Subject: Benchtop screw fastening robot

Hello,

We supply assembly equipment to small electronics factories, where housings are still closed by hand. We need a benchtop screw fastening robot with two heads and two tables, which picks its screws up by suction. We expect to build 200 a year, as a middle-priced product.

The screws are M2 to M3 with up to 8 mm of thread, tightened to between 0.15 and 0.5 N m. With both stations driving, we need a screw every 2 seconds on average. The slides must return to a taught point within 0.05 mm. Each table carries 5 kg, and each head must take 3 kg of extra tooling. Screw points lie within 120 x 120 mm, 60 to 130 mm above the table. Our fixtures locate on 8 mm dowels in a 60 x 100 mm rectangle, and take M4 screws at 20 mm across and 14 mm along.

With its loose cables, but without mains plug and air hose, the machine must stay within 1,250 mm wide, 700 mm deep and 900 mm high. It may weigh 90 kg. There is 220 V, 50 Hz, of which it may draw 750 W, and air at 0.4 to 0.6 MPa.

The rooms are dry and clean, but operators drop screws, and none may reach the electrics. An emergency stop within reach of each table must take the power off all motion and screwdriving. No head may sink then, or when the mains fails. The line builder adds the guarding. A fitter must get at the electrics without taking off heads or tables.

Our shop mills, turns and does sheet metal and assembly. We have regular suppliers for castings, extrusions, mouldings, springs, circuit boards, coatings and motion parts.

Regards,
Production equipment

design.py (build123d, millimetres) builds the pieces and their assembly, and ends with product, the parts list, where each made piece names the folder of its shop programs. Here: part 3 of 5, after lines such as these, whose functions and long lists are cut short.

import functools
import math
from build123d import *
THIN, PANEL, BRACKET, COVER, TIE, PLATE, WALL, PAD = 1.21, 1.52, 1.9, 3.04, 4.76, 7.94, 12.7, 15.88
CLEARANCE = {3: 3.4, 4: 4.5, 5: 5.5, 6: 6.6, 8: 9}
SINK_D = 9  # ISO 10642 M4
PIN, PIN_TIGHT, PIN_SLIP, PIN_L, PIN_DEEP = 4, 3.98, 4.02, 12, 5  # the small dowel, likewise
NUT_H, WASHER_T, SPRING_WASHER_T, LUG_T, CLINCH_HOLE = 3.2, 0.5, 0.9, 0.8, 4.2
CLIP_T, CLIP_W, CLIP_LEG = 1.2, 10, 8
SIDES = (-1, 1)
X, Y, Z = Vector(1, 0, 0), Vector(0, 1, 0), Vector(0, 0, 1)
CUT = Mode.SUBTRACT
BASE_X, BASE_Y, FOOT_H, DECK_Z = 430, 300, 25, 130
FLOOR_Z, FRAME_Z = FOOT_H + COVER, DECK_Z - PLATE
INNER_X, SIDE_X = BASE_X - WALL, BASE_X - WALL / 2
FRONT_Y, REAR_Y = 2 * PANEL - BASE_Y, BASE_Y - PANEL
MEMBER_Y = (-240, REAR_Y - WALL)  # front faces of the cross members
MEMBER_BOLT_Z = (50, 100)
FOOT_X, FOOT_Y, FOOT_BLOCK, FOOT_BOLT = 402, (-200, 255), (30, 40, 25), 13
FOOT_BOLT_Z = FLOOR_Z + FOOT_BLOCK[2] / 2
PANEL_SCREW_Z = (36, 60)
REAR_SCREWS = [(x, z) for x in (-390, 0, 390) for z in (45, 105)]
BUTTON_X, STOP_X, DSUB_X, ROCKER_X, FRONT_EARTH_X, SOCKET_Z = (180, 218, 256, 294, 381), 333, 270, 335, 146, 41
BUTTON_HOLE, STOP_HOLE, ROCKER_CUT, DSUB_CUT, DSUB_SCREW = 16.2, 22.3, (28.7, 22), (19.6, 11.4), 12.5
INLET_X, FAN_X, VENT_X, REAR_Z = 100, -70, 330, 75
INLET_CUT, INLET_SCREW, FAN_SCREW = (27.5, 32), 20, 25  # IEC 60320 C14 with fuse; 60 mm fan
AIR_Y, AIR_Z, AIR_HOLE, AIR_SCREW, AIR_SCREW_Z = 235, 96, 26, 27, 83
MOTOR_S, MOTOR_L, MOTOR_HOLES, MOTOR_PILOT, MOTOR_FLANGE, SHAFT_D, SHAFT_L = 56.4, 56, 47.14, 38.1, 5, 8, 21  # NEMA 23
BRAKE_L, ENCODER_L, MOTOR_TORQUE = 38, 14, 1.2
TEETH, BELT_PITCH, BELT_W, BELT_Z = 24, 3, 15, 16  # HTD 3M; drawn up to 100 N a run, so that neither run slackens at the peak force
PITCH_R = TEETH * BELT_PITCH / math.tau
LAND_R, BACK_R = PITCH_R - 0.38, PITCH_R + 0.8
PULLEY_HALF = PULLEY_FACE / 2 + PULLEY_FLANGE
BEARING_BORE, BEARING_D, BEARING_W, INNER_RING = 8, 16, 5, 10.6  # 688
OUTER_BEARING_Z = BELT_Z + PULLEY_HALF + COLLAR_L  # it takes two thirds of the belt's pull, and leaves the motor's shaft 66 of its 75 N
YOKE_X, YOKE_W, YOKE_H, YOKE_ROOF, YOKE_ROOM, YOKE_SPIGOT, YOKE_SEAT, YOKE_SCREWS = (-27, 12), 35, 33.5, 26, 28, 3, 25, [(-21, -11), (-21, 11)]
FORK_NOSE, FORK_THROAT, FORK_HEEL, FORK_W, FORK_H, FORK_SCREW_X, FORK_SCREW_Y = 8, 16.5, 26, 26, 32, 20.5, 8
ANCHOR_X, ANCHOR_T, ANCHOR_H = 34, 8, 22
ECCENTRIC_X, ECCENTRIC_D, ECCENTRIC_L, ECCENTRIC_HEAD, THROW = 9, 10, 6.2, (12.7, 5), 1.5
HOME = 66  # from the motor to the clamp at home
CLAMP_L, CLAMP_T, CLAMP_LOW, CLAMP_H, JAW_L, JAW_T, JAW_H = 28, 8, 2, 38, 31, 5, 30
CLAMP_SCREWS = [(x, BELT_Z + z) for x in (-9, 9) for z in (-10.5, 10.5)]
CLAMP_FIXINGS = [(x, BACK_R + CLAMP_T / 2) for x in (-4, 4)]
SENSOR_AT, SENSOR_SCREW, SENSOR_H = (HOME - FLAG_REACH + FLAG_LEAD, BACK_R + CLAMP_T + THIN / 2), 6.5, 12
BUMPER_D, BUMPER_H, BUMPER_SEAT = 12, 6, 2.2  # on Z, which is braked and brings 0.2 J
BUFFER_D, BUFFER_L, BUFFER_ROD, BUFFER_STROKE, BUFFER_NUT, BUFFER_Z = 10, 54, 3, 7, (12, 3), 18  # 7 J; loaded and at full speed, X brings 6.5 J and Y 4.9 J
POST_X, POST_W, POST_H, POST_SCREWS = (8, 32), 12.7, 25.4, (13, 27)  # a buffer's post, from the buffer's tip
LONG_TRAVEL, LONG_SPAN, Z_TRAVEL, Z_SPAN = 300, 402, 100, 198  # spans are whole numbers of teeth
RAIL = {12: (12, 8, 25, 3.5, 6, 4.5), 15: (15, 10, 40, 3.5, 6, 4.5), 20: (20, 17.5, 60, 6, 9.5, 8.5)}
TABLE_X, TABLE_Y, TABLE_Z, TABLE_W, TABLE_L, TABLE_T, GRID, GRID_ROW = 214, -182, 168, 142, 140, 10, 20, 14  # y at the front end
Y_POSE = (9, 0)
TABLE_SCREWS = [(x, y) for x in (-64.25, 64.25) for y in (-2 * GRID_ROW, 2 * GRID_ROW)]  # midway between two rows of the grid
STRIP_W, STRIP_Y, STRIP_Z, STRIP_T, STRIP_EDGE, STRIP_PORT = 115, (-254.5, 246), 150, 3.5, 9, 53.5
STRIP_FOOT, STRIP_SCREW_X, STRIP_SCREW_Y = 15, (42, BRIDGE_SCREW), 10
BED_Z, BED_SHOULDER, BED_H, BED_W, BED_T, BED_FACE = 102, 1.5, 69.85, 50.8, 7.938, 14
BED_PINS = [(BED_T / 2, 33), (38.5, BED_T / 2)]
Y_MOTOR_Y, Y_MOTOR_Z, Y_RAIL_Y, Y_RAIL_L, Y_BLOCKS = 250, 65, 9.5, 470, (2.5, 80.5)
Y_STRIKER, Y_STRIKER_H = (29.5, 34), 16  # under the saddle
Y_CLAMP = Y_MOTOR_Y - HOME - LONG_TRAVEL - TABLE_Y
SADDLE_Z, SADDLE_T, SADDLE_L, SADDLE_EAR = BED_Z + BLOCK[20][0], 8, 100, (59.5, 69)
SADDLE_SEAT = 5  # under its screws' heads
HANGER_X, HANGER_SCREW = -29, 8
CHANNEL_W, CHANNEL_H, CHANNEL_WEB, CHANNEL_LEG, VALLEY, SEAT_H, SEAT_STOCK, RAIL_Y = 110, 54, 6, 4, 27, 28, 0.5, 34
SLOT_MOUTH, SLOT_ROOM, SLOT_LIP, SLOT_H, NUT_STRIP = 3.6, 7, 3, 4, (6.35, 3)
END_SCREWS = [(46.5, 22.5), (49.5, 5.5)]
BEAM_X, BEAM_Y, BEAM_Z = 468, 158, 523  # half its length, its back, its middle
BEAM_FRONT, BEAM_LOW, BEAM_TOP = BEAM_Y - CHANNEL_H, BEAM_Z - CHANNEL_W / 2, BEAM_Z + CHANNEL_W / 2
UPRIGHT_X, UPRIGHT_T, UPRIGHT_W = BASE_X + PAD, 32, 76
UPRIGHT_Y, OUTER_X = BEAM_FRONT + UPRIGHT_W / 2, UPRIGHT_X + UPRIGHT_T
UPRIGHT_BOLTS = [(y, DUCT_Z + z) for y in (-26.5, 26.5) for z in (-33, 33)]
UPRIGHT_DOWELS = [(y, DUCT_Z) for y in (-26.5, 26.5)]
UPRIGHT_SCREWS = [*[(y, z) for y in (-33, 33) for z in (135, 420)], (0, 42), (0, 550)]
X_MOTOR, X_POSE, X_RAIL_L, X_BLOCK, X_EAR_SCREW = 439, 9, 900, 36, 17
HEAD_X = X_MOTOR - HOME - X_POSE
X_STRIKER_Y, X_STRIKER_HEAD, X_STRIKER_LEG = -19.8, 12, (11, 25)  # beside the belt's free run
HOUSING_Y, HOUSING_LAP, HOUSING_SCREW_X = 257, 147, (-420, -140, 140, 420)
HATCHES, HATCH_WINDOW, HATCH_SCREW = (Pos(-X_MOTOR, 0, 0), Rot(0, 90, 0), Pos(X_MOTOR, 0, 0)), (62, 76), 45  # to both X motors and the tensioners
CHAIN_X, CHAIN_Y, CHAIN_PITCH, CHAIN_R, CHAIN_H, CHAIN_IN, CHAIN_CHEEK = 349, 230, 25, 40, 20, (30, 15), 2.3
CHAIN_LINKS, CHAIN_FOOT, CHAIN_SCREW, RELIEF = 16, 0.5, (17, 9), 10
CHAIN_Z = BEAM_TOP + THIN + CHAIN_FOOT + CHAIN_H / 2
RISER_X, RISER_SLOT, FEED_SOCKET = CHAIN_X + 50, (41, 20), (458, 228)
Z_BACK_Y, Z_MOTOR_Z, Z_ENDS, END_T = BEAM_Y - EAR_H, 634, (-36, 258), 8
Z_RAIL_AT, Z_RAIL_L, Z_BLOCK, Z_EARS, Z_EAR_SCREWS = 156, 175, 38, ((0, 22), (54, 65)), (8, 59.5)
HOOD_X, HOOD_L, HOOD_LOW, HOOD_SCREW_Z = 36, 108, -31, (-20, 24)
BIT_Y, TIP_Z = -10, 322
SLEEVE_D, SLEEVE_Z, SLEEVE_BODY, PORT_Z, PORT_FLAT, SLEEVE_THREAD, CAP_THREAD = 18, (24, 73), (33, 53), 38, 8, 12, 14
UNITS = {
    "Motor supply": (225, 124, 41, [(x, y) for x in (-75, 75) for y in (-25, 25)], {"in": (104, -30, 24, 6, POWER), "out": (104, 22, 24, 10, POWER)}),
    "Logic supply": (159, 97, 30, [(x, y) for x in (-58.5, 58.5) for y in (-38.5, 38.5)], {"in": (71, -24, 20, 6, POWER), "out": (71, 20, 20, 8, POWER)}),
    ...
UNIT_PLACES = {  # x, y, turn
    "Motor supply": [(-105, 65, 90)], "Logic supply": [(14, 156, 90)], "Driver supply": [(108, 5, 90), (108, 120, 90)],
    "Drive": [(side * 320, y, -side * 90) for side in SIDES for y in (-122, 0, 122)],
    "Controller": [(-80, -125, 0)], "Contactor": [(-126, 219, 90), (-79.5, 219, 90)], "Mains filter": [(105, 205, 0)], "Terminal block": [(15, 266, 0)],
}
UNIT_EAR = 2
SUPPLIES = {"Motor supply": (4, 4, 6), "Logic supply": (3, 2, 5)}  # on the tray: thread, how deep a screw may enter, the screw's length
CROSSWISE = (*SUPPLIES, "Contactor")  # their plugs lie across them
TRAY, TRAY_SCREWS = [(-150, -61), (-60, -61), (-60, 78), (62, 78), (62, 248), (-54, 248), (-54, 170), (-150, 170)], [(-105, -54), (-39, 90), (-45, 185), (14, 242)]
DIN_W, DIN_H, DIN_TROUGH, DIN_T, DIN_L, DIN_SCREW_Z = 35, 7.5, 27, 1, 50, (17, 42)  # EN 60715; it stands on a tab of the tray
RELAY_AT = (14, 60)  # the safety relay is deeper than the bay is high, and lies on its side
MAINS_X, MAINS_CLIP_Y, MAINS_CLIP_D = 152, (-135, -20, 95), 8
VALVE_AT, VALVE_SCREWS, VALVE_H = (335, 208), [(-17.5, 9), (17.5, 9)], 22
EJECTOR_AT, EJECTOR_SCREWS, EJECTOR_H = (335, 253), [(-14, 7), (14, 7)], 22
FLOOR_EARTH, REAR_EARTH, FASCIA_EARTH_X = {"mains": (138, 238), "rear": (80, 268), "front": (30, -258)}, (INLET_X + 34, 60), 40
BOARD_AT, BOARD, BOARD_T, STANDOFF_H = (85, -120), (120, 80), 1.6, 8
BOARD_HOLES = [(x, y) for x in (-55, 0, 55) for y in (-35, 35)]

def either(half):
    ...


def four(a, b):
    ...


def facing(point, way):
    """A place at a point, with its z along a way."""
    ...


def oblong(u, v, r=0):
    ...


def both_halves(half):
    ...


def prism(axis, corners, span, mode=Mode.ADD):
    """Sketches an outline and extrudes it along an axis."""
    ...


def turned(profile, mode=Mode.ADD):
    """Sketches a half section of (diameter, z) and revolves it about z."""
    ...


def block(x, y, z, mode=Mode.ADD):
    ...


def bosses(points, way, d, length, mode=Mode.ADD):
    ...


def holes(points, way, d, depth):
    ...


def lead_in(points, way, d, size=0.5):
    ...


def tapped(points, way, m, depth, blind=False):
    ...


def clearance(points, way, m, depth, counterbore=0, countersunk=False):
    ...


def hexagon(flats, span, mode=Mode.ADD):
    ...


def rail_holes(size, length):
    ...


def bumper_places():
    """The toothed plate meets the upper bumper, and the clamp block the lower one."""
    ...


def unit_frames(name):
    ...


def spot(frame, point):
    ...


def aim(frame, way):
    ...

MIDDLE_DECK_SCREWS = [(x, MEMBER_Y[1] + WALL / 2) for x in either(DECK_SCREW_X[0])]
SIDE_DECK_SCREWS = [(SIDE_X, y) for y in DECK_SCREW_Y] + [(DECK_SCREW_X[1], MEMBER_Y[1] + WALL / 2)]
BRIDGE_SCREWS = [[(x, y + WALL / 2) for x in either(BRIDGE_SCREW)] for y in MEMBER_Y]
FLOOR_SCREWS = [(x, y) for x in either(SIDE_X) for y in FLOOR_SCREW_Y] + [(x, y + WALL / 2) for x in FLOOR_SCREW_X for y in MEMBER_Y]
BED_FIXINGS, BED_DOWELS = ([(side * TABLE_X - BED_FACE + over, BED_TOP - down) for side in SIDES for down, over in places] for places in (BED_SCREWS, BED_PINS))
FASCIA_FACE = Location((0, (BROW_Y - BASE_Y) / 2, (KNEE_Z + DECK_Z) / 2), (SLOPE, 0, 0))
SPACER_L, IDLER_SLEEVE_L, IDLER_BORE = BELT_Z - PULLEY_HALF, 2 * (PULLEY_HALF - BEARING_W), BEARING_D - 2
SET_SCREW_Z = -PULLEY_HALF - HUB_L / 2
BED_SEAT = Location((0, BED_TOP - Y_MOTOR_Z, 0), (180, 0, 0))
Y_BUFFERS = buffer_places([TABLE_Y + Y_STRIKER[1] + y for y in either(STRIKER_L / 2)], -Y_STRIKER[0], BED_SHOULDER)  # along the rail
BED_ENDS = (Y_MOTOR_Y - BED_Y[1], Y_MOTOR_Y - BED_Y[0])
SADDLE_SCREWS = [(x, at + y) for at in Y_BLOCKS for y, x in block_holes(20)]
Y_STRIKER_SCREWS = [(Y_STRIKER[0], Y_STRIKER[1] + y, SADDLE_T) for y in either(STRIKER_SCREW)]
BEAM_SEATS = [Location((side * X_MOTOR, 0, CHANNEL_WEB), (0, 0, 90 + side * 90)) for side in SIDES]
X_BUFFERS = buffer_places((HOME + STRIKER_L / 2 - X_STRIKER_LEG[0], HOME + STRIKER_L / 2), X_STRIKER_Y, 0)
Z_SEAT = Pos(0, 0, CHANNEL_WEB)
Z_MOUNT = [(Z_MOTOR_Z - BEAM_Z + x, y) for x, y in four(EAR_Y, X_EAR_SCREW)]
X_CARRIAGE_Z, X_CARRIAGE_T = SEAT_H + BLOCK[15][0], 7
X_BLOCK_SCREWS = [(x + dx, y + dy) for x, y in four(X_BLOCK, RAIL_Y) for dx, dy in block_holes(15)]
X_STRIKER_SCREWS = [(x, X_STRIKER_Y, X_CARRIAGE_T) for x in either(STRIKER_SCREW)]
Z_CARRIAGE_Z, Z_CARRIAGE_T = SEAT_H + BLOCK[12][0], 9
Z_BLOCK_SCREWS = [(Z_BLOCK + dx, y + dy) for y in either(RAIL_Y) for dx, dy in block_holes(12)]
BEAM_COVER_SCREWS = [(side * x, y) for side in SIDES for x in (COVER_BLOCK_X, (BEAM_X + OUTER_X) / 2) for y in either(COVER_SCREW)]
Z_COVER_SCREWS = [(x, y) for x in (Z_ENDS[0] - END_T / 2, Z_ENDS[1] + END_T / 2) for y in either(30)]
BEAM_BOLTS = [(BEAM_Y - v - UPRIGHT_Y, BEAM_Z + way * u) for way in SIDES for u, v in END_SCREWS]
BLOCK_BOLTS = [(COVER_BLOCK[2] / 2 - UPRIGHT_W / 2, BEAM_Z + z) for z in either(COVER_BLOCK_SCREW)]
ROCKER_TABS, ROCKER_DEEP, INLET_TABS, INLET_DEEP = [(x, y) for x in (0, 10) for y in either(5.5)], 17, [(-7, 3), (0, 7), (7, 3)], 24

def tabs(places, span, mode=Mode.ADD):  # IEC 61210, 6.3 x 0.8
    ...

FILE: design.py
def make_mains_inlet():
    with BuildPart() as inlet:
        prism("Z", both_halves([(15.5, -18, 2), (25, -4, 3), (25, 4, 3), (15.5, 18, 2)]), (0, 3))
        block(either(INLET_CUT[0] / 2 - 0.2), either(INLET_CUT[1] / 2 - 0.2), (-INLET_DEEP, 0))
        prism("Z", both_halves([(12.2, -3), (12.2, 8), (7.5, 13)]), (-14, 3), CUT)
        block(either(11), (-14, -6), (2, 3), CUT)  # fuse drawer
        for x, y in INLET_TABS:
            block((x - 1, x + 1), (y - 2, y + 2), (-15, 1))
        tabs(INLET_TABS, (-INLET_DEEP - 8, -INLET_DEEP))
        clearance([(x, 0, 0) for x in either(INLET_SCREW)], Z, 3, 3)
        lead_in([(x, 0, 3) for x in either(INLET_SCREW)], -Z, CLEARANCE[3], 1.66)
    return inlet.part


def make_fan():
    with BuildPart() as fan:
        prism("Z", oblong(either(30), either(30), 4), (0, 25))
        Hole(28.5)
        bosses([(0, 0, 0)], Z, 31, 23)
        with PolarLocations(22, 3):
            block(either(8), either(1.5), (0, 3))
        with PolarLocations(21, 7):
            with Locations(Location((0, 0, 14), (40, 0, 0))):
                Box(13, 1, 18)
        holes([(x, y, 0) for x, y in four(FAN_SCREW, FAN_SCREW)], Z, 4.3, 25)
    return fan.part


def make_feed_socket():
    with BuildPart() as socket:
        turned([(0, -9), (16, -9), (16, -2.5), (19, -2.5), (19, 0), (16, 0), (16, 11.5), (13.2, 11.5), (13.2, 2), (0, 2)])
    return socket.part


def make_feed_plug():
    with BuildPart() as plug:
        turned([(0, 2), (13, 2), (13, 11.5), (16, 11.5), (16, 6), (18.5, 6), (18.5, 15), (15, 15), (15, 27, 3), (0, 27)])
        bosses([(0, 0, 21)], X, 10, 18)
    return plug.part


def make_foot():
    with BuildPart() as foot:
        turned([(0, -FOOT_H), (33.6, -FOOT_H, 2), (40, -2), (0, -2)])
    return foot.part


def make_foot_stud():
    with BuildPart() as stud:
        turned([(0, -2), (40, -2), (40, 0), (8, 0), (8, 22.3), (6.6, 23), (0, 23)])
    return stud.part


def make_unit(name):
    """The case of a bought electric unit: a supply is screwed from below, the others by two ears."""
    long, wide, high, fixings, ports = UNITS[name]
    with BuildPart() as case:
        block(either(long / 2), either(wide / 2), (0, high))
        if name in SUPPLIES:
            block((long / 2 - 17, long / 2), either(wide / 2), (ports["in"][2] - 8, high), CUT)
            tapped([(x, y, 0) for x, y in fixings], Z, SUPPLIES[name][0], SUPPLIES[name][1] + 0.5)
        else:
            for side in SIDES:
                block((side * (long / 2 - 10), side * long / 2), either(wide / 2), (UNIT_EAR, high), CUT)
            clearance([(x, y, 0) for x, y in fixings], Z, 3, UNIT_EAR)
        if name in (*SUPPLIES, "Drive"):
            with Locations((-8, -8, high)):
                with GridLocations(1, 8, 1, int(wide // 14)):
                    Box(long - 50, 3.5, 6, mode=CUT)  # cooling ribs
    return case.part


def make_safety_relay():
    long, wide, high, _, _ = UNITS["Safety relay"]
    edge = DIN_W / 2 + 0.05
    with BuildPart() as relay:
        block(either(long / 2), either(wide / 2), (0, high))
        for side in SIDES:  # its foot snaps over the rail's edges
            block((side * (edge - 1), side * (edge + 3)), either(wide / 2), (0, 12), CUT)
            prism("Y", [(side * x, z) for x, z in ((edge, 12), (edge, -DIN_T - 0.05), (edge - 0.7, -DIN_T - 0.05), (edge + 0.4, -4), (edge + 1.5, -4), (edge + 1.5, 12))], either(wide / 2))
    return relay.part


def make_din_rail():
    half = DIN_TROUGH / 2
    with BuildPart() as rail:
        prism("Z", both_halves([(half, DIN_H, 0.8), (half, DIN_T), (DIN_W / 2, DIN_T), (DIN_W / 2, 0), (half - DIN_T, 0, 0.8), (half - DIN_T, DIN_H - DIN_T)]), (0, DIN_L))
        clearance([(0, DIN_H, z) for z in DIN_SCREW_Z], -Y, 4, DIN_T)
    return rail.part


def make_unit_plugs(name):
    with BuildPart() as plugs:
        for x, y, z, poles, (pitch, rows) in UNITS[name][4].values():
            with Locations(Location((x, y, z), (0, 0, 90 * (name in CROSSWISE)))):
                block(either(pitch * poles / rows / 2), either(5), (-8, 0))
                with GridLocations(pitch, pitch, poles // rows, rows):
                    Box(0.6 * pitch, 0.6 * pitch, 3, mode=CUT)
    return plugs.part


def make_io_board():
    with BuildPart() as board:
        with BuildSketch():
            Rectangle(*BOARD)
            with Locations(*BOARD_HOLES):
                Circle(1.6, mode=CUT)
        extrude(amount=BOARD_T)
    return board.part


def make_standoff():
    with BuildPart() as standoff:
        bosses([(0, 0, 0)], Z, 6.49, STANDOFF_H)
        chamfer(standoff.edges().filter_by(GeomType.CIRCLE), 0.44)
        with BuildSketch():
            RegularPolygon(5.5 / 2, 6, major_radius=False, rotation=30)
        extrude(amount=STANDOFF_H, mode=Mode.INTERSECT)
        tapped([(0, 0, 0)], Z, 3, STANDOFF_H)
    return standoff.part


def make_ring_terminal():
    with BuildPart() as terminal:
        bosses([(0, 0, 0)], Z, 8, LUG_T)
        block((-10, 0), either(2), (0, LUG_T))
        bosses([(-8, 0, 2.4)], -X, 4.5, 10)
        holes([(0, 0, 0)], Z, 4.3, LUG_T)
    return terminal.part


def make_weld_stud():
    with BuildPart() as stud:
        turned([(0, 0), (5.5, 0), (5.5, 1), (4, 1), (4, 11.5), (3, 12), (0, 12)])
    return stud.part


def make_clip(d):
    with BuildPart() as clip:
        bosses([(0, -CLIP_W / 2, d / 2 + CLIP_T)], Y, d + 2 * CLIP_T, CLIP_W)
        block((0, d / 2 + CLIP_LEG + 5), either(CLIP_W / 2), (0, 2 * CLIP_T))
        holes([(0, -CLIP_W / 2, d / 2 + CLIP_T)], Y, d, CLIP_W)
        holes([(d / 2 + CLIP_LEG, 0, 0)], Z, 4.4, 2 * CLIP_T)
    return clip.part


def push_in_ports(points, way, tube):
    bosses(points, way, tube + 6, 14)
    holes(points, way, tube, 14)


def make_valve():
    with BuildPart() as valve:
        block((-27, 34), either(13.5), (0, VALVE_H))
        block((34, 48), either(12), (0, VALVE_H + 8))  # coil and plug
        push_in_ports([(x, -3, VALVE_H) for x in either(9)], Z, 6)
        holes([(x, y, 0) for x, y in VALVE_SCREWS], Z, 3.3, VALVE_H)
    return valve.part


def make_ejector():
    with BuildPart() as ejector:
        block(either(22), either(11), (0, EJECTOR_H))
        block((22, 44), either(11), (0, EJECTOR_H + 10))  # vacuum switch
        bosses([(-22, 0, EJECTOR_H / 2)], -X, 13, 22)  # silencer
        push_in_ports([(-9, -4, EJECTOR_H)], Z, 6)
        push_in_ports([(9, -4, EJECTOR_H)], Z, 4)
        holes([(x, y, 0) for x, y in EJECTOR_SCREWS], Z, 3.3, EJECTOR_H)
    return ejector.part


def make_blanking_plug():
    with BuildPart() as plug:
        turned([(0, 1.5), (AIR_HOLE + 2, 1.5), (AIR_HOLE + 4, 0), (AIR_HOLE - 0.1, 0), (AIR_HOLE - 0.1, -WALL - 0.05), (AIR_HOLE + 1, -WALL - 0.3), (AIR_HOLE - 1, -WALL - 3),
                (AIR_HOLE - 2.5, -WALL - 3), (AIR_HOLE - 2.5, 0), (0, 0)])
        with PolarLocations(AIR_HOLE / 2, 6):
            block(either(2), either(1), (-WALL - 3, -1), CUT)
    return plug.part


def make_regulator():
    with BuildPart() as regulator:
        turned([(0, -66), (8, -66), (8, -58), (30, -54, 5), (30, -14), (26, 14), (26, 32, 3), (0, 32)])  # bowl and knob
        block(either(18), either(18), either(14))
        block((-20, -18), either(AIR_SCREW + 6), (-19, 14))
        clearance([(-20, y, AIR_SCREW_Z - AIR_Z) for y in either(AIR_SCREW)], X, 4, 2)
        bosses([(18, 0, 0)], X, 26, 10)  # gauge
        push_in_ports([(0, 18, 0)], Y, 8)
        push_in_ports([(-20, y, 0) for y in either(5.5)], -X, 6)
    return regulator.part


# ================================================================ screws, nuts and dowels
# Set screws, plungers and all screws of the slides and heads go in with medium thread locker.
SCREW_HEADS = {  # diameter, height, key
    "Cap screw": {3: (5.5, 3, 2.5), 4: (7, 4, 3), 5: (8.5, 5, 4), 8: (13, 8, 6)},
    "Button screw": {3: (5.7, 1.65, 2), 4: (7.6, 2.2, 2.5), 5: (9.5, 2.75, 3), 6: (10.5, 3.3, 4)},
    "Sunk screw": {3: (6.72, 1.86, 2), 4: (SINK_D, 2.5, 2.5)}, "Set screw": {4: (4, 0, 2)}, "Hexagon bolt": {4: (7, 2.8, 0)},
}
STANDARDS = {"Cap screw": "ISO4762", "Button screw": "ISO7380", "Sunk screw": "ISO10642", "Set screw": "ISO4026", "Hexagon bolt": "ISO4017"}


def make_screw(kind, m, length):
    head, high, key = SCREW_HEADS[kind][m]
    shank = [(0, -length), (0.78 * m, -length), (m, 0.12 * m - length)]
    with BuildPart() as screw:
        if kind == "Cap screw":
            turned([*shank, (m, 0), (head, 0), (head, 0.9 * high), (0.9 * head, high), (0, high)])
            hexagon(key, (0.45 * high, high), CUT)
        elif kind == "Button screw":
            turned([*shank, (m, 0), (head, 0), (head, 0.15 * high), (0.85 * head, 0.5 * high), (0.45 * head, high), (0, high)])
            hexagon(key, (0.3 * high, high), CUT)
        elif kind == "Hexagon bolt":
            turned([*shank, (m, 0), (0, 0)])
            hexagon(head, (0, high))
        else:
            turned([*shank, *([(m, -high)] if high else []), (head, 0), (0, 0)])
            hexagon(key, (-1.8, 0), CUT)
    return screw.part


def make_nut(m, flats, high):
    with BuildPart() as nut:
        hexagon(flats, (0, high))
        Hole(m / 2)
    return nut.part


def make_lock_nut():
    with BuildPart() as nut:
        hexagon(7, (0, NUT_H))
        turned([(0, NUT_H), (6.6, NUT_H), (6.6, 4.5), (5.6, 5), (0, 5)])
        Hole(2)
    return nut.part


def make_clinch_nut():
    with BuildPart() as nut:
        turned([(3, -0.9), (CLINCH_HOLE, -0.9), (CLINCH_HOLE, 0), (6.3, 0), (6.3, 1.5), (3, 1.5)])
    return nut.part


def make_dowel(d, length):
    with BuildPart() as dowel:
        Cylinder(d / 2, length, align=(Align.CENTER, Align.CENTER, Align.MIN))
        chamfer(dowel.edges().filter_by(GeomType.CIRCLE), d / 10)
    return dowel.part


# ================================================================ where the copies sit, and the order in which they go in
PLACES, BODIES, SCREWS = {}, {"frame": []}, {}
ORDER, JOINS, JOINTS, COUPLES, DRIVES, STOPS, LOOPS, SPRINGS, CABLES, TOOLS = ([] for _ in range(10))
STATION = {-1: "1", 1: "2"}
BELT_FORCE = MOTOR_TORQUE * 1000 / PITCH_R  # at rest; half of it is rated on Z (250 rpm), a third on X and Y (1000 rpm)


def listed(vector):
    return [round(v, 4) for v in vector]


class Bench:
    """Puts copies of one body in place, in one frame, and notes each step."""

    def __init__(self, steps, frame=Location(), body="frame"):
        self.steps, self.frame, self.body = steps, frame, body

    def at(self, place=Location(), body=None):
        return Bench(self.steps, self.frame * place, body or self.body)

    def aside(self):
        return Bench([], self.frame, self.body)

    def copy(self, piece, place=Location()):
        PLACES.setdefault(piece, []).append(self.frame * place)
        name = f"{piece}-{len(PLACES[piece])}"
        BODIES.setdefault(self.body, []).append(name)
        return name

    def step(self, names, way, travel):
        self.steps.append({"put": list(names), "from": listed(aim(self.frame, way)), "travel": travel})
        return names

    def put(self, piece, way, travel, place=Location()):
        return self.step([self.copy(piece, place)], way, travel)[0]

    def unit(self, pieces, way, travel, place=Location()):
        return self.step([self.copy(piece, place) for piece in pieces], way, travel)

    def take(self, group, name, way, travel):
        self.steps.append({"group": name, "steps": group.steps})
        self.step(["@" + name], way, travel)

    def screws(self, kind, m, length, points, into, clear=8):
        SCREWS[piece := f"{kind} M{m}x{length}"] = kind, m, length
        return self.step([self.copy(piece, facing(p, -into)) for p in points], -into, length + clear)

    def nuts(self, m, points, way):
        return self.step([self.copy(f"Nut M{m}", facing(p, way)) for p in points], way, 12)

    def pins(self, seat, points, way):
        JOINS.extend([pin, seat, "press"] for pin in self.step([self.copy("Dowel 4x12", facing(Vector(p) - way * PIN_DEEP, way)) for p in points], way, 12))

    def clip(self, d, length, place):
        at, screw = self.at(place), d / 2 + CLIP_LEG
        at.put(f"Cable clip {d}", Z, 20)
        at.put("Washer M3", Z, 10, Pos(screw, 0, 2 * CLIP_T))
        at.screws("Button screw", 3, length, [(screw, 0, 2 * CLIP_T + WASHER_T)], -Z)

    def joint(self, name, kind, moves, point, way, **more):
        JOINTS.append({"name": name, "type": kind, "on": self.body, "moves": moves, "at": listed(spot(self.frame, point)), "axis": listed(aim(self.frame, way)), **more})


def fit_motor(seat, name, wall, turn, brake=False):
    """Motor, pulley, outer bearing and home sensor of one slide."""
    motor = seat.aside().at(Pos(0, 0, -wall))
    rotor = motor.at(body=f"{name} rotor")
    parts = [motor.copy("Motor stator", Rot(0, 0, turn)), rotor.copy("Motor rotor"), motor.copy("Motor flange"), motor.copy("Motor encoder", Location((0, 0, -MOTOR_L - brake * BRAKE_L), (0, 0, turn)))]
    motor.step(parts + ([motor.copy("Motor brake", Location((0, 0, -MOTOR_L), (0, 0, turn)))] if brake else []), -Z, 40)
    hub = seat.aside().at(body=rotor.body)
    pulley = hub.put("Pulley", Z, 30, Pos(0, 0, BELT_Z))
    stub = hub.put("Pulley stub", Z, 15, Pos(0, 0, BELT_Z + PULLEY_HALF))
    bearing = hub.at(Pos(0, 0, OUTER_BEARING_Z))
    ring, _ = hub.step([bearing.copy("Bearing inner ring"), bearing.at(body=seat.body).copy("Bearing outer ring")], Z, 12)
    JOINS.extend([stub, other, "press"] for other in (pulley, ring))
    motor.take(hub, f"{name} pulley", Z, 30)
    rotor.screws("Set screw", 4, 4, [(0, SHAFT_D / 2 + 3.5, wall + BELT_Z + SET_SCREW_Z)], -Y)
    rotor.screws("Set screw", 4, 4, [(SHAFT_D / 2 + 4, 0, wall + BELT_Z + SET_SCREW_Z)], -X)
    seat.take(motor, f"{name} motor", -Z, 50)
    seat.screws("Cap screw", 4, 10, [(x, y, -wall - MOTOR_FLANGE) for x, y in four(MOTOR_HOLES / 2, MOTOR_HOLES / 2)], Z)
    seat.put("Photo sensor", Z, 60, Pos(*SENSOR_AT, 0))
    seat.screws("Button screw", 3, 8, [(SENSOR_AT[0] + x, SENSOR_AT[1], 2.5) for x in either(SENSOR_SCREW)], -Z)
    seat.joint(f"{name} motor", "hinge", rotor.body, (0, 0, BELT_Z), Z)
    DRIVES.append({"joint": name, "by": parts[:2], "rated": int(BELT_FORCE / (2 if brake else 3)), "peak": int(BELT_FORCE), "speed": 300 if brake else 1200, "brake": brake})
    return pulley


def fit_idler(fork, name):
    frame = fork.put("Idler fork", Z, 40)
    JOINS.append([fork.put("Idler spacer", -Z, 12), frame, "press"])
    axle = fork.aside().at(Pos(0, 0, BELT_Z))
    wheel = axle.at(body=f"{name} idler")
    idler = wheel.put("Idler", Z, 30)
    for side in SIDES:
        place = facing((0, 0, side * (PULLEY_HALF - BEARING_W)), Z * side)
        _, ring = axle.step([axle.copy("Bearing inner ring", place), wheel.copy("Bearing outer ring", place)], Z * side, 12)
        JOINS.append([ring, idler, "press"])
        if side < 0:
            axle.put("Idler sleeve", Z, 20, Pos(0, 0, -IDLER_SLEEVE_L / 2))
    fork.take(axle, f"{name} idler", -X, 35)
    fork.put("Idler axle", Z, 40)
    fork.joint(f"{name} idler", "hinge", wheel.body, (0, 0, BELT_Z), Z)
    return idler


def fit_belt(seat, name, piece, moves, pulley, wall, span, travel, sense, pose, eccentric=False):
    """The belt is threaded through its fork and clamped into a loop on the bench, then hung over the pulley and drawn tight.

    sense is 1 if the slide counts from the motor toward the idler; pose is how far it stands from home."""
    loop, end = seat.aside(), seat.at(Pos(span, 0, 0))
    fork, clamp = loop.at(Pos(span, 0, 0)), loop.at(Pos(HOME + pose, 0, 0), moves)
    idler = fit_idler(fork, name)
    belt = loop.copy(piece, Pos(0, 0, BELT_Z))
    loop.steps.append({"put": [belt], "in_place": "threaded"})
    jaw = clamp.put("Toothed plate", -Y, 10, Pos(0, LAND_R, 0))
    clamp.put("Clamp block", Y, 20, Pos(0, BACK_R, 0))
    clamp.put("Home flag", Y, 20, Pos(0, BACK_R + CLAMP_T, 0))
    clamp.screws("Cap screw", 3, 16, [(x, BACK_R + CLAMP_T + THIN, z) for x, z in CLAMP_SCREWS], -Y)
    if not eccentric:
        fork.put("Tension anchor", X, 20, Pos(ANCHOR_X, 0, 0))
        fork.screws("Hexagon bolt", 4, 20, [(ANCHOR_X + ANCHOR_T / 2, 0, BELT_Z)], -X)
    seat.take(loop, f"{name} belt", Z, 60)
    end.screws("Cap screw", 4, 16, [(x, y, -wall) for x in ([FORK_SCREW_X] if eccentric else [FORK_SCREW_X, ANCHOR_X]) for y in either(FORK_SCREW_Y)], Z)
    if eccentric:
        end.put("Eccentric", -Z, 15, Plane((ECCENTRIC_X, -THROW, 0), x_dir=Y, z_dir=-Z).location)
        end.screws("Cap screw", 4, 16, [(ECCENTRIC_X, 0, -ECCENTRIC_L - ECCENTRIC_HEAD[1])], Z)
    seat.put("Bearing yoke", Z, 60)
    seat.screws("Cap screw", 4, 30, [(x, y, YOKE_SEAT) for x, y in YOKE_SCREWS], -Z)
    seat.joint(name, "slide", moves, (HOME + pose, PITCH_R, BELT_Z), X * sense, range=sorted([sense * -pose, sense * (travel - pose)]))
    COUPLES.append({"follows": f"{name} motor", "drive": name, "ratio": -sense * 360 / (TEETH * BELT_PITCH), "between": [pulley, jaw], "belt": belt})
    COUPLES.append({"follows": f"{name} idler", "drive": f"{name} motor", "between": [idler, pulley], "belt": belt})


def fit_buffers(bench, name, places, wall, screw):
    """Each buffer is set and locked in its post on the bench."""
    for k, place in enumerate(places, 1):
        end = bench.at(place)
        post = end.aside()
        post.put("Buffer post", Z, 30, Pos(0, 0, POST_H / 2))
        post.unit(["Buffer body", "Buffer rod"], X, 40, Pos(0, 0, BUFFER_Z))
        post.put("Buffer nut", X, 30, Location((POST_X[1], 0, BUFFER_Z), (0, 90, 0)))
        end.take(post, f"{name} buffer {k}", Z, 60)
        end.screws("Cap screw", 4, screw, [(x, 0, -wall) for x in POST_SCREWS], Z)


def fit_channel_rails(bench, size, length, rail, strip, way):
    lip = SEAT_H - SLOT_LIP
    bench.step([bench.copy(strip, Pos(0, y, lip - NUT_STRIP[1] / 2)) for y in either(RAIL_Y)], way, length + 30)
    bench.step([bench.copy(rail, Pos(0, y, SEAT_H)) for y in either(RAIL_Y)], Z, 40)
    seat = SEAT_H + RAIL[size][1] - RAIL[size][5]
    bench.screws("Cap screw", 3, RAIL[size][1] + 2, [(x, y, seat) for x in rail_holes(size, length)[::2] for y in either(RAIL_Y)], -Z)


def y_seat(side):
    return Plane((side * TABLE_X - BED_FACE, Y_MOTOR_Y, Y_MOTOR_Z), x_dir=-Y, z_dir=-X).location

def build_y_unit(base, side, pose):
    name, body = "y" + STATION[side], "table " + STATION[side]
    unit = base.aside()
    seat, track = unit.at(y_seat(side)), unit.at(Location((side * TABLE_X, 0, BED_Z), (0, 0, 90)))
    bed = seat.at(BED_SEAT.inverse())
    angle = bed.put("Y bed", -Z, 60)
    for x, way in zip(BED_ENDS, (-X, X)):
        bed.pins(angle, [(x, y, z) for y, z in BED_PINS], way)
    track.put("Y rail", Z, 30, Pos(Y_RAIL_Y, 0, 0))
    track.screws("Cap screw", 5, 16, [(Y_RAIL_Y + x, 0, RAIL[20][1] - RAIL[20][5]) for x in rail_holes(20, Y_RAIL_L)], -Z)
    for y in reversed(Y_BLOCKS):
        track.at(body=body).put("Y block", -X, 190, Pos(TABLE_Y + pose + y, 0, 0))
    fit_buffers(track, name, Y_BUFFERS, BED_T, 14)
    fit_belt(seat, name, "Long belt", body, fit_motor(seat, name, BED_T, 90), BED_T, LONG_SPAN, LONG_TRAVEL, -1, LONG_TRAVEL - pose)
    unit.at(body=body).put("Hanger", -X, 50, Pos(side * TABLE_X, TABLE_Y + pose + Y_CLAMP, SADDLE_Z))
    seat.at(Pos(HOME + LONG_TRAVEL - pose, 0, 0), body).screws("Button screw", 3, 12, [(x, y, CLAMP_H + 6) for x, y in CLAMP_FIXINGS], -Z)
    base.take(unit, f"{name} unit", -Y, 40)


# Earth posts, each on bare metal: its place, the wall that its screw passes (none for a welded stud), and the turn of each lug
EARTH_POSTS = {"mains": (Pos(*FLOOR_EARTH["mains"], FLOOR_Z), COVER, [0]),
               "rear": (Pos(*FLOOR_EARTH["rear"], FLOOR_Z), COVER, [180, 90]),
               "front": (Pos(*FLOOR_EARTH["front"], FLOOR_Z), COVER, [180, 0]),
               "front panel": (facing((FRONT_EARTH_X, FRONT_Y, SOCKET_Z), Y), PANEL, [0]),
               "rear panel": (facing((REAR_EARTH[0], REAR_Y, REAR_EARTH[1]), -Y), PANEL, [-90]),
               "fascia": (FASCIA_FACE * facing((FASCIA_EARTH_X, 0, -PANEL), -Z), 0, [0])}


def lug_places(name):
    place, wall, turns = EARTH_POSTS[name]
    return [place * Location((0, 0, NUT_H + (0 if wall else 1) + k * LUG_T), (0, 0, turn)) for k, turn in enumerate(turns)]


def fit_earth(bench, name):
    place, wall, _ = EARTH_POSTS[name]
    post, top = bench.at(place), bench.at(lug_places(name)[-1])
    if wall:
        post.screws("Button screw", 4, 12, [(0, 0, -wall)], Z)
    else:
        JOINS.append([post.put("Weld stud", Z, 20), "Fascia-1", "weld"])
    post.nuts(4, [(0, 0, 0 if wall else 1)], Z)
    for lug in lug_places(name):
        bench.at(lug).put("Earth terminal", Z, 12)
    top.put("Spring washer", Z, 12, Pos(0, 0, LUG_T))
    top.nuts(4, [(0, 0, LUG_T + SPRING_WASHER_T)], Z)


def build_electrics(base):
    for name in FLOOR_EARTH:
        fit_earth(base, name)
    tray = base.aside()
    tray.put("Supply tray", Z, 20, Pos(0, 0, FLOOR_Z))
    tab = tray.at(Pos(*RELAY_AT, FLOOR_Z))
    rail = tab.put("DIN rail", -Y, 20)
    tab.screws("Button screw", 4, 8, [(0, DIN_H - DIN_T, z) for z in DIN_SCREW_Z], Y)
    tab.nuts(4, [(0, DIN_H + COVER, z) for z in DIN_SCREW_Z], Y)
    for name, (m, _, length) in SUPPLIES.items():
        unit = tray.at(unit_frames(name)[0])
        unit.unit([name, f"{name} terminals"], Z, 20)
        unit.screws("Button screw", m, length, [(x, y, -COVER) for x, y in UNITS[name][3]], Z)
    base.take(tray, "supplies", Z, 110)
    base.screws("Button screw", 3, 6, [(x, y, FLOOR_Z + COVER) for x, y in TRAY_SCREWS], -Z)
    relay, _ = base.at(unit_frames("Safety relay")[0]).unit(["Safety relay", "Safety relay terminals"], Z, 20)
    JOINS.append([relay, rail, "snap"])
    for name in [name for name in UNIT_PLACES if name not in SUPPLIES]:
        for frame in unit_frames(name):
            unit = base.at(frame)
            unit.unit([name, f"{name} terminals"], Z, 110)
            unit.screws("Button screw", 3, 5, [(x, y, UNIT_EAR) for x, y in UNITS[name][3]], -Z)
    for side in SIDES:
        for piece, (x, y), fixings, high in (("Valve", VALVE_AT, VALVE_SCREWS, VALVE_H), ("Ejector", EJECTOR_AT, EJECTOR_SCREWS, EJECTOR_H)):
            unit = base.at(Pos(side * x, y, FLOOR_Z))
            unit.put(piece, Z, 110)
            unit.screws("Cap screw", 3, 25, [(u, v, high) for u, v in fixings], -Z)
    board = base.at(Pos(*BOARD_AT, FLOOR_Z))
    board.step([board.copy("Standoff", Pos(x, y, 0)) for x, y in BOARD_HOLES], Z, 110)
    board.screws("Button screw", 3, 6, [(x, y, -COVER) for x, y in BOARD_HOLES], Z)
    board.put("IO board", Z, 100, Pos(0, 0, STANDOFF_H))
    board.screws("Button screw", 3, 5, [(x, y, STANDOFF_H + BOARD_T) for x, y in BOARD_HOLES], -Z)
    for y in MAINS_CLIP_Y:
        base.clip(MAINS_CLIP_D, 6, Pos(MAINS_X, y, FLOOR_Z))
    JOINS.append([base.put("Blanking plug", -X, 20, facing((-BASE_X, AIR_Y, AIR_Z), -X)), "Side plate-1", "snap"])
    base.put("Filter regulator", X, 40, Pos(BASE_X + 20, AIR_Y, AIR_Z))
    base.screws("Button screw", 4, 10, [(BASE_X + 2, AIR_Y + y, AIR_SCREW_Z) for y in either(AIR_SCREW)], -X)


def fit_receptacles(bench, unit, places, deep):
    JOINS.extend([name, unit, "press"] for name in bench.step([bench.copy("Receptacle", Pos(x, y, -deep)) for x, y in places], -Z, 12))


def build_panels(base):
    face_y = FRONT_Y - PANEL
    front = base.aside()
    panel = front.put("Front panel", -Y, 30, Pos(0, face_y, 0))
    switch = front.at(facing((ROCKER_X, face_y, SOCKET_Z), -Y))
    housing, _ = switch.unit(["Rocker housing", "Rocker"], Z, 35)
    JOINS.append([housing, panel, "snap"])
    fit_receptacles(switch, housing, ROCKER_TABS, ROCKER_DEEP)
    front.step([front.copy("Pendant socket", facing((x, face_y, SOCKET_Z), -Y)) for x in either(DSUB_X)], -Y, 20)
    posts = [x + dx for x in either(DSUB_X) for dx in either(DSUB_SCREW)]
    front.step([front.copy("Jack post", facing((x, face_y - 1, SOCKET_Z), -Y)) for x in posts], -Y, 15)
    front.nuts(3, [(x, FRONT_Y, SOCKET_Z) for x in posts], Y)
    fit_earth(front, "front panel")
    base.take(front, "front panel", -Y, 40)
    base.screws("Button screw", 4, 10, [(x, face_y, PANEL_SCREW_Z[0]) for x in either(SIDE_X)], Y)

    fascia = base.aside()
    fascia.put("Fascia", -Y, 60)
    fit_earth(fascia, "fascia")
    slope = fascia.at(FASCIA_FACE)
    buttons = [side * x for side in SIDES for x in BUTTON_X]
    slope.step([slope.copy("Push button", Pos(x, 0, 0)) for x in buttons], Z, 40)
    slope.step([slope.copy("Button nut", Pos(x, 0, -PANEL - 3)) for x in buttons], -Z, 35)
    for x in either(STOP_X):
        slope.unit(["Stop body", "Stop head"], Z, 30, Pos(x, 0, 0))
        slope.put("Stop nut", -Z, 25, Pos(x, 0, -PANEL - 6))
        slope.put("Stop contacts", -Z, 20, Pos(x, 0, 0))
    base.take(fascia, "fascia", -Y, 70)
    base.screws("Button screw", 4, 10, [(x, -BASE_Y, PANEL_SCREW_Z[1]) for x in either(SIDE_X)], Y)

    rear = base.aside()
    rear.put("Rear panel", Y, 30, Pos(0, REAR_Y, 0))
    inlet = rear.at(Plane((INLET_X, BASE_Y, REAR_Z), x_dir=-X, z_dir=Y).location)
    socket = inlet.put("Mains inlet", Z, 40)
    rear.screws("Sunk screw", 3, 8, [(INLET_X + x, BASE_Y + 3, REAR_Z) for x in either(INLET_SCREW)], -Y)
    rear.nuts(3, [(INLET_X + x, REAR_Y, REAR_Z) for x in either(INLET_SCREW)], -Y)
    fit_receptacles(inlet, socket, INLET_TABS, INLET_DEEP)
    rear.put("Fan", -Y, 30, facing((FAN_X, REAR_Y, REAR_Z), -Y))
    rear.screws("Button screw", 4, 35, [(FAN_X + x, BASE_Y, REAR_Z + z) for x, z in four(FAN_SCREW, FAN_SCREW)], -Y)
    rear.step([rear.copy("Lock nut", facing((FAN_X + x, REAR_Y - 25, REAR_Z + z), -Y)) for x, z in four(FAN_SCREW, FAN_SCREW)], -Y, 12)
    fit_earth(rear, "rear panel")
    base.take(rear, "rear panel", Y, 50)
    base.screws("Button screw", 4, 10, [(x, BASE_Y, z) for x, z in REAR_SCREWS], -Y)


def build_base(base):
    base.put("Rear member", Z, 20, Pos(0, MEMBER_Y[1], 0))
    for side, pose in zip(SIDES, Y_POSE):
        build_y_unit(base, side, pose)
    base.screws("Cap screw", 4, 16, [(x, REAR_Y - 4.7, z) for x, z in BED_FIXINGS], -Y)
    base.put("Front member", -Y, 30, Pos(0, MEMBER_Y[0], 0))
    base.screws("Cap screw", 4, 20, [(x, MEMBER_Y[0], z) for x, z in BED_FIXINGS], Y)
    for side in SIDES:
        wall = base.aside()
        wall.put("Side plate", X * side, 30, Pos(side * SIDE_X, 0, 0))
        wall.step([wall.copy("Foot block", Location((side * INNER_X, y, FLOOR_Z), (0, 0, 90 - side * 90))) for y in FOOT_Y], X * -side, 20)
        wall.screws("Cap screw", 5, 40, [(side * (INNER_X - FOOT_BLOCK[0]), y + dy, FOOT_BOLT_Z) for y in FOOT_Y for dy in either(FOOT_BOLT)], X * side)
        base.take(wall, "side " + STATION[side], X * side, 60)
        base.screws("Button screw", 6, 25, [(side * BASE_X, y + WALL / 2, z) for y in MEMBER_Y for z in MEMBER_BOLT_Z], X * -side)
    base.put("Floor plate", -Z, 20, Pos(0, 0, FOOT_H))
    base.screws("Button screw", 4, 10, [(x, y, FOOT_H) for x, y in FLOOR_SCREWS], Z)
    for x in either(FOOT_X):
        for y in FOOT_Y:
            base.unit(["Foot stud", "Foot"], -Z, 30, Pos(x, y, FOOT_H))
    build_electrics(base)
    for piece, screws in zip(("Front bridge", "Rear bridge"), BRIDGE_SCREWS):
        base.step([base.copy(piece, Pos(at, 0, DECK_Z)) for at in either(TABLE_X)], Z, 30)
        base.screws("Sunk screw", 4, 16, [(at + x, y, DECK_Z) for at in either(TABLE_X) for x, y in screws], -Z)
    build_panels(base)


def close_deck(base):
    for piece, side, screws in (("Left deck", -1, SIDE_DECK_SCREWS), ("Middle deck", 1, MIDDLE_DECK_SCREWS), ("Right deck", 1, SIDE_DECK_SCREWS)):
        base.put(piece, Y, 2 * BASE_Y, Pos(0, 0, DECK_Z))
        base.screws("Sunk screw", 4, 16, [(side * x, y, DECK_Z) for x, y in screws], -Z)


def build_table(base, side, pose):
    saddle = base.at(Pos(side * TABLE_X, TABLE_Y + pose, SADDLE_Z), "table " + STATION[side])
    plate = saddle.aside()
    plate.put("Saddle", Z, 20)
    plate.put("Y striker", -Z, 20, Pos(*Y_STRIKER, 0))
    plate.screws("Sunk screw", 4, 20, Y_STRIKER_SCREWS, -Z)
    saddle.take(plate, "saddle " + STATION[side], Z, 40)
    saddle.screws("Cap screw", 5, 10, [(x, y, SADDLE_SEAT) for x, y in SADDLE_SCREWS], -Z)
    saddle.screws("Cap screw", 4, 12, [(HANGER_X, Y_CLAMP + y, SADDLE_SEAT) for y in either(HANGER_SCREW)], -Z)
    strip = base.aside().at(Pos(side * TABLE_X, 0, 0))
    strip.put("Cover strip", Z, 30, Location((0, STRIP_Y[0], STRIP_Z), (0, 0, 90)))
    ends = [Location((0, y, DECK_Z), (0, 0, turn)) for y, turn in zip(STRIP_Y, (0, 180))]
    for end, piece in zip(ends, ("Strip bracket", "Rear bracket")):
        strip.at(end).put(piece, -Y, 20)
        strip.at(end).screws("Button screw", 3, 8, [(x, -BRACKET, STRIP_Z - DECK_Z - STRIP_EDGE / 2) for x in either(STRIP_PORT)], Y)
    base.take(strip, "strip " + STATION[side], Z, 40)
    base.screws("Cap screw", 4, 10, [spot(strip.frame * end, (x, -STRIP_SCREW_Y, BRACKET)) for end, half in zip(ends, STRIP_SCREW_X) for x in either(half)], -Z)
    top = saddle.at(Pos(0, 0, TABLE_Z - SADDLE_Z))
    TOOLS.append({"on": top.put("Table", Z, 30), "at": listed(top.frame.position), "payload_kg": 5})
    top.screws("Sunk screw", 4, 20, [(x, y, 0) for x, y in TABLE_SCREWS], -Z)


BEAM_FRAME = Plane((0, BEAM_Y, BEAM_Z), x_dir=X, z_dir=-Y).location


def chain_frame(side):
    return Location((side * CHAIN_X, CHAIN_Y, CHAIN_Z), (0, 0, 90 + side * 90))


def fit_chain_end(end, piece, side, way):
    end.step([end.copy(piece), end.copy("Strain relief", Location((RELIEF / 2 - CHAIN_PITCH, 0, 0), (0, 0, 90 + side * 90)))], way, 30)


def socket_frame(side):
    return Plane((side * FEED_SOCKET[0], FEED_SOCKET[1], BEAM_LOW), x_dir=X * side, z_dir=-Z).location


def build_gantry(base):
    for side, upright in zip(SIDES, ("Left upright", "Right upright")):
        foot = base.at(Pos(0, UPRIGHT_Y, 0))
        dowels = foot.step([foot.copy("Dowel 8x40", facing((side * (INNER_X + 0.7), y, z), X * side)) for y, z in UPRIGHT_DOWELS], X * side, 20)
        JOINS.extend([dowel, "Side plate-" + STATION[side], "press"] for dowel in dowels)
        foot.put("Upright pad", X * side, 40, Pos(side * (BASE_X + PAD / 2), 0, 0))
        foot.put(upright, X * side, 30, Pos(side * UPRIGHT_X, 0, 0))
        foot.screws("Cap screw", 8, 50, [(side * (OUTER_X - 9), y, z) for y, z in UPRIGHT_BOLTS], X * -side)
    beam = base.aside().at(BEAM_FRAME)
    beam.put("Beam", Z, 60)
    fit_channel_rails(beam, 15, X_RAIL_L, "X rail", "X nut strip", X)
    for side, seat_place in zip(SIDES, BEAM_SEATS):
        name, body, seat = "x" + STATION[side], "carriage " + STATION[side], beam.at(seat_place)
        slide = seat.at(Pos(HOME + X_POSE, 0, -CHANNEL_WEB), body)
        slide.step([slide.copy("X block", Pos(X_BLOCK, y, SEAT_H)) for y in either(RAIL_Y)], -X, 170)
        fit_buffers(seat, name, X_BUFFERS, CHANNEL_WEB, 12)
        pulley = fit_motor(seat, name, CHANNEL_WEB, 90 + side * 90)
        fit_belt(seat, name, "Long belt", body, pulley, CHANNEL_WEB, LONG_SPAN, LONG_TRAVEL, 1, X_POSE, eccentric=True)
        slide.step([slide.copy("X block", Pos(-X_BLOCK, y, SEAT_H)) for y in either(RAIL_Y)], -X, 100)
        carriage = slide.aside().at(Pos(0, 0, X_CARRIAGE_Z))
        carriage.put("X carriage", Z, 30)
        carriage.put("X striker", -Z, 20, Pos(0, X_STRIKER_Y, 0))
        carriage.screws("Sunk screw", 4, 16, X_STRIKER_SCREWS, -Z)
        slide.take(carriage, f"{name} carriage", Z, 60)
        for length, points in ((10, X_BLOCK_SCREWS), (12, CLAMP_FIXINGS)):
            slide.screws("Button screw", 3, length, [(x, y, X_CARRIAGE_Z + X_CARRIAGE_T) for x, y in points], -Z)
    beam.put("Cover post", Z, 60)
    beam.screws("Cap screw", 4, 16, [(0, y, 0) for y in either(FORK_SCREW_Y)], Z)
    base.take(beam, "beam", Z, 130)
    for side in SIDES:
        post = base.at(Pos(0, UPRIGHT_Y, 0))
        post.screws("Cap screw", 5, 20, [(side * (OUTER_X - 5.2), y, z) for y, z in BEAM_BOLTS], X * -side)
        base.at(BEAM_FRAME).put("Cover block", Z, 30, Location((side * BEAM_X, 0, CHANNEL_H), (0, 0, 90 - side * 90)))
        post.screws("Cap screw", 4, 12, [(side * (OUTER_X - 5.2), y, z) for y, z in BLOCK_BOLTS], X * -side)
        post.put("Upright cover", X * side, 20, Pos(side * (OUTER_X + THIN / 2), 0, 0))
        post.screws("Button screw", 3, 6, [(side * (OUTER_X + THIN), y, z) for y, z in UPRIGHT_SCREWS], X * -side)
    base.at(BEAM_FRAME).put("Beam cover", Z, 20, Pos(0, 0, CHANNEL_H))
    base.at(BEAM_FRAME).screws("Button screw", 4, 10, [(x, y, CHANNEL_H + COVER) for x, y in BEAM_COVER_SCREWS], -Z)
    housing = base.aside()
    shell = housing.put("Beam housing", Y, 120, Pos(0, BEAM_Y, BEAM_Z))
    fixings = [(p.X, BEAM_Z + p.Z) for p in (spot(hatch, (0, 0, z)) for hatch in HATCHES for z in either(HATCH_SCREW))]
    JOINS.extend([nut, shell, "press"] for nut in housing.step([housing.copy("Clinch nut", facing((x, HOUSING_Y - THIN, z), -Y)) for x, z in fixings], -Y, 120))
    for side in SIDES:
        end = housing.at(chain_frame(side))
        fit_chain_end(end, "Chain fixed end", side, Z)
        end.screws("Button screw", 3, 6, [(-CHAIN_SCREW[0], y, BEAM_TOP - CHAIN_Z) for y in either(CHAIN_SCREW[1])], Z)
        housing.put("Grommet", Z, 10, Pos(side * RISER_X, CHAIN_Y, BEAM_TOP))
        socket = housing.at(socket_frame(side))
        socket.put("Presenter socket", -Z, 20)
        socket.put("Socket nut", Z, 20, Pos(0, 0, THIN))
        socket.put("Presenter plug", Z, 20)
    base.take(housing, "beam housing", Y, 120)
    for side in SIDES:
        base.screws("Button screw", 4, 8, [(x, BEAM_Y - END_SCREWS[1][1], BEAM_Z + side * (CHANNEL_W / 2 + THIN)) for x in HOUSING_SCREW_X], Z * -side)
    base.step([base.copy("Hatch", Pos(0, HOUSING_Y, BEAM_Z) * hatch) for hatch in HATCHES], Y, 20)
    base.screws("Button screw", 3, 6, [(x, HOUSING_Y + THIN, z) for x, z in fixings], -Y)


def z_frame(side):
    return Plane((side * HEAD_X, Z_BACK_Y, Z_MOTOR_Z), x_dir=-Z, z_dir=-Y).location


def build_z_slide(base, side, pose):
    name, body = "z" + STATION[side], "head " + STATION[side]
    housing = base.at(z_frame(side), "carriage " + STATION[side])
    unit = housing.aside()
    unit.put("Z housing", Z, 60)
    fit_channel_rails(unit.at(Pos(Z_RAIL_AT, 0, 0)), 12, Z_RAIL_L, "Z rail", "Z nut strip", X)
    blocks = unit.at(body=body)
    blocks.step([blocks.copy("Z block", Pos(HOME - pose + Z_BLOCK, y, SEAT_H)) for y in either(RAIL_Y)], X, 190)
    seat = unit.at(Z_SEAT)
    pulley = fit_motor(seat, name, CHANNEL_WEB, 90 + side * 90, brake=True)
    seat.step([seat.copy("Bumper", Pos(x, y, 0)) for x, y in bumper_places()], Z, 60)
    seat.screws("Cap screw", 3, 8, [(x, y, BUMPER_SEAT) for x, y in bumper_places()], -Z)
    housing.take(unit, f"{name} unit", Z, 130)
    housing.screws("Sunk screw", 4, 16, [(x, y, CHANNEL_WEB) for x, y in Z_MOUNT], -Z)
    fit_belt(housing.at(Z_SEAT), name, "Z belt", body, pulley, CHANNEL_WEB, Z_SPAN, Z_TRAVEL, -1, -pose)
    slide = housing.at(Pos(HOME - pose, 0, 0), body)
    slide.put("Z carriage", Z, 30, Pos(0, 0, Z_CARRIAGE_Z))
    slide.screws("Button screw", 3, 12, [(x, y, Z_CARRIAGE_Z + Z_CARRIAGE_T) for x, y in Z_BLOCK_SCREWS + CLAMP_FIXINGS], -Z)
    for x, turn in zip(Z_ENDS, (180, 0)):
        end = housing.at(Location((x, 0, 0), (0, 0, turn)))
        plate = end.put("End plate", X, 20)
        if turn:
            JOINS.append([end.put("Lead bush", X, 12, facing((END_T, -SENSOR_AT[1], CHANNEL_WEB + 4), X)), plate, "press"])
        end.screws("Cap screw", 5, 12, [(END_T - 5.2, y, END_SCREWS[0][1]) for y in either(END_SCREWS[0][0])], -X)
    housing.put("Z cover", Z, 20, Pos(0, 0, CHANNEL_H))
    housing.screws("Button screw", 3, 8, [(x, y, CHANNEL_H + COVER) for x, y in Z_COVER_SCREWS], -Z)
    back = base.at(body=housing.body)
    hood = back.aside()
    hood.put("Motor hood", Z, 90, Pos(side * HEAD_X, Z_BACK_Y, Z_MOTOR_Z))
    end = hood.at(chain_frame(side) * Pos(-CHAIN_PITCH, 0, 2 * CHAIN_R))
    fit_chain_end(end, "Chain moving end", side, -Z)
    end.screws("Button screw", 3, 6, [(-CHAIN_SCREW[0], y, CHAIN_H / 2 + CHAIN_FOOT + BRACKET) for y in either(CHAIN_SCREW[1])], -Z)
    back.take(hood, f"{name} hood", Z, 90)
    back.screws("Button screw", 4, 8, [(side * HEAD_X + x, Z_BACK_Y + BRACKET, Z_MOTOR_Z + z) for x in either(END_SCREWS[1][0]) for z in HOOD_SCREW_Z], -Y)


ELBOW = Plane((0, -PORT_FLAT, PORT_Z), x_dir=-X, z_dir=-Y).location * Rot(0, 0, -30)  # turned up, so that its tube clears the presenter


def tool_frame(side, pose):
    return Pos(side * HEAD_X, BIT_Y, TIP_Z + pose)
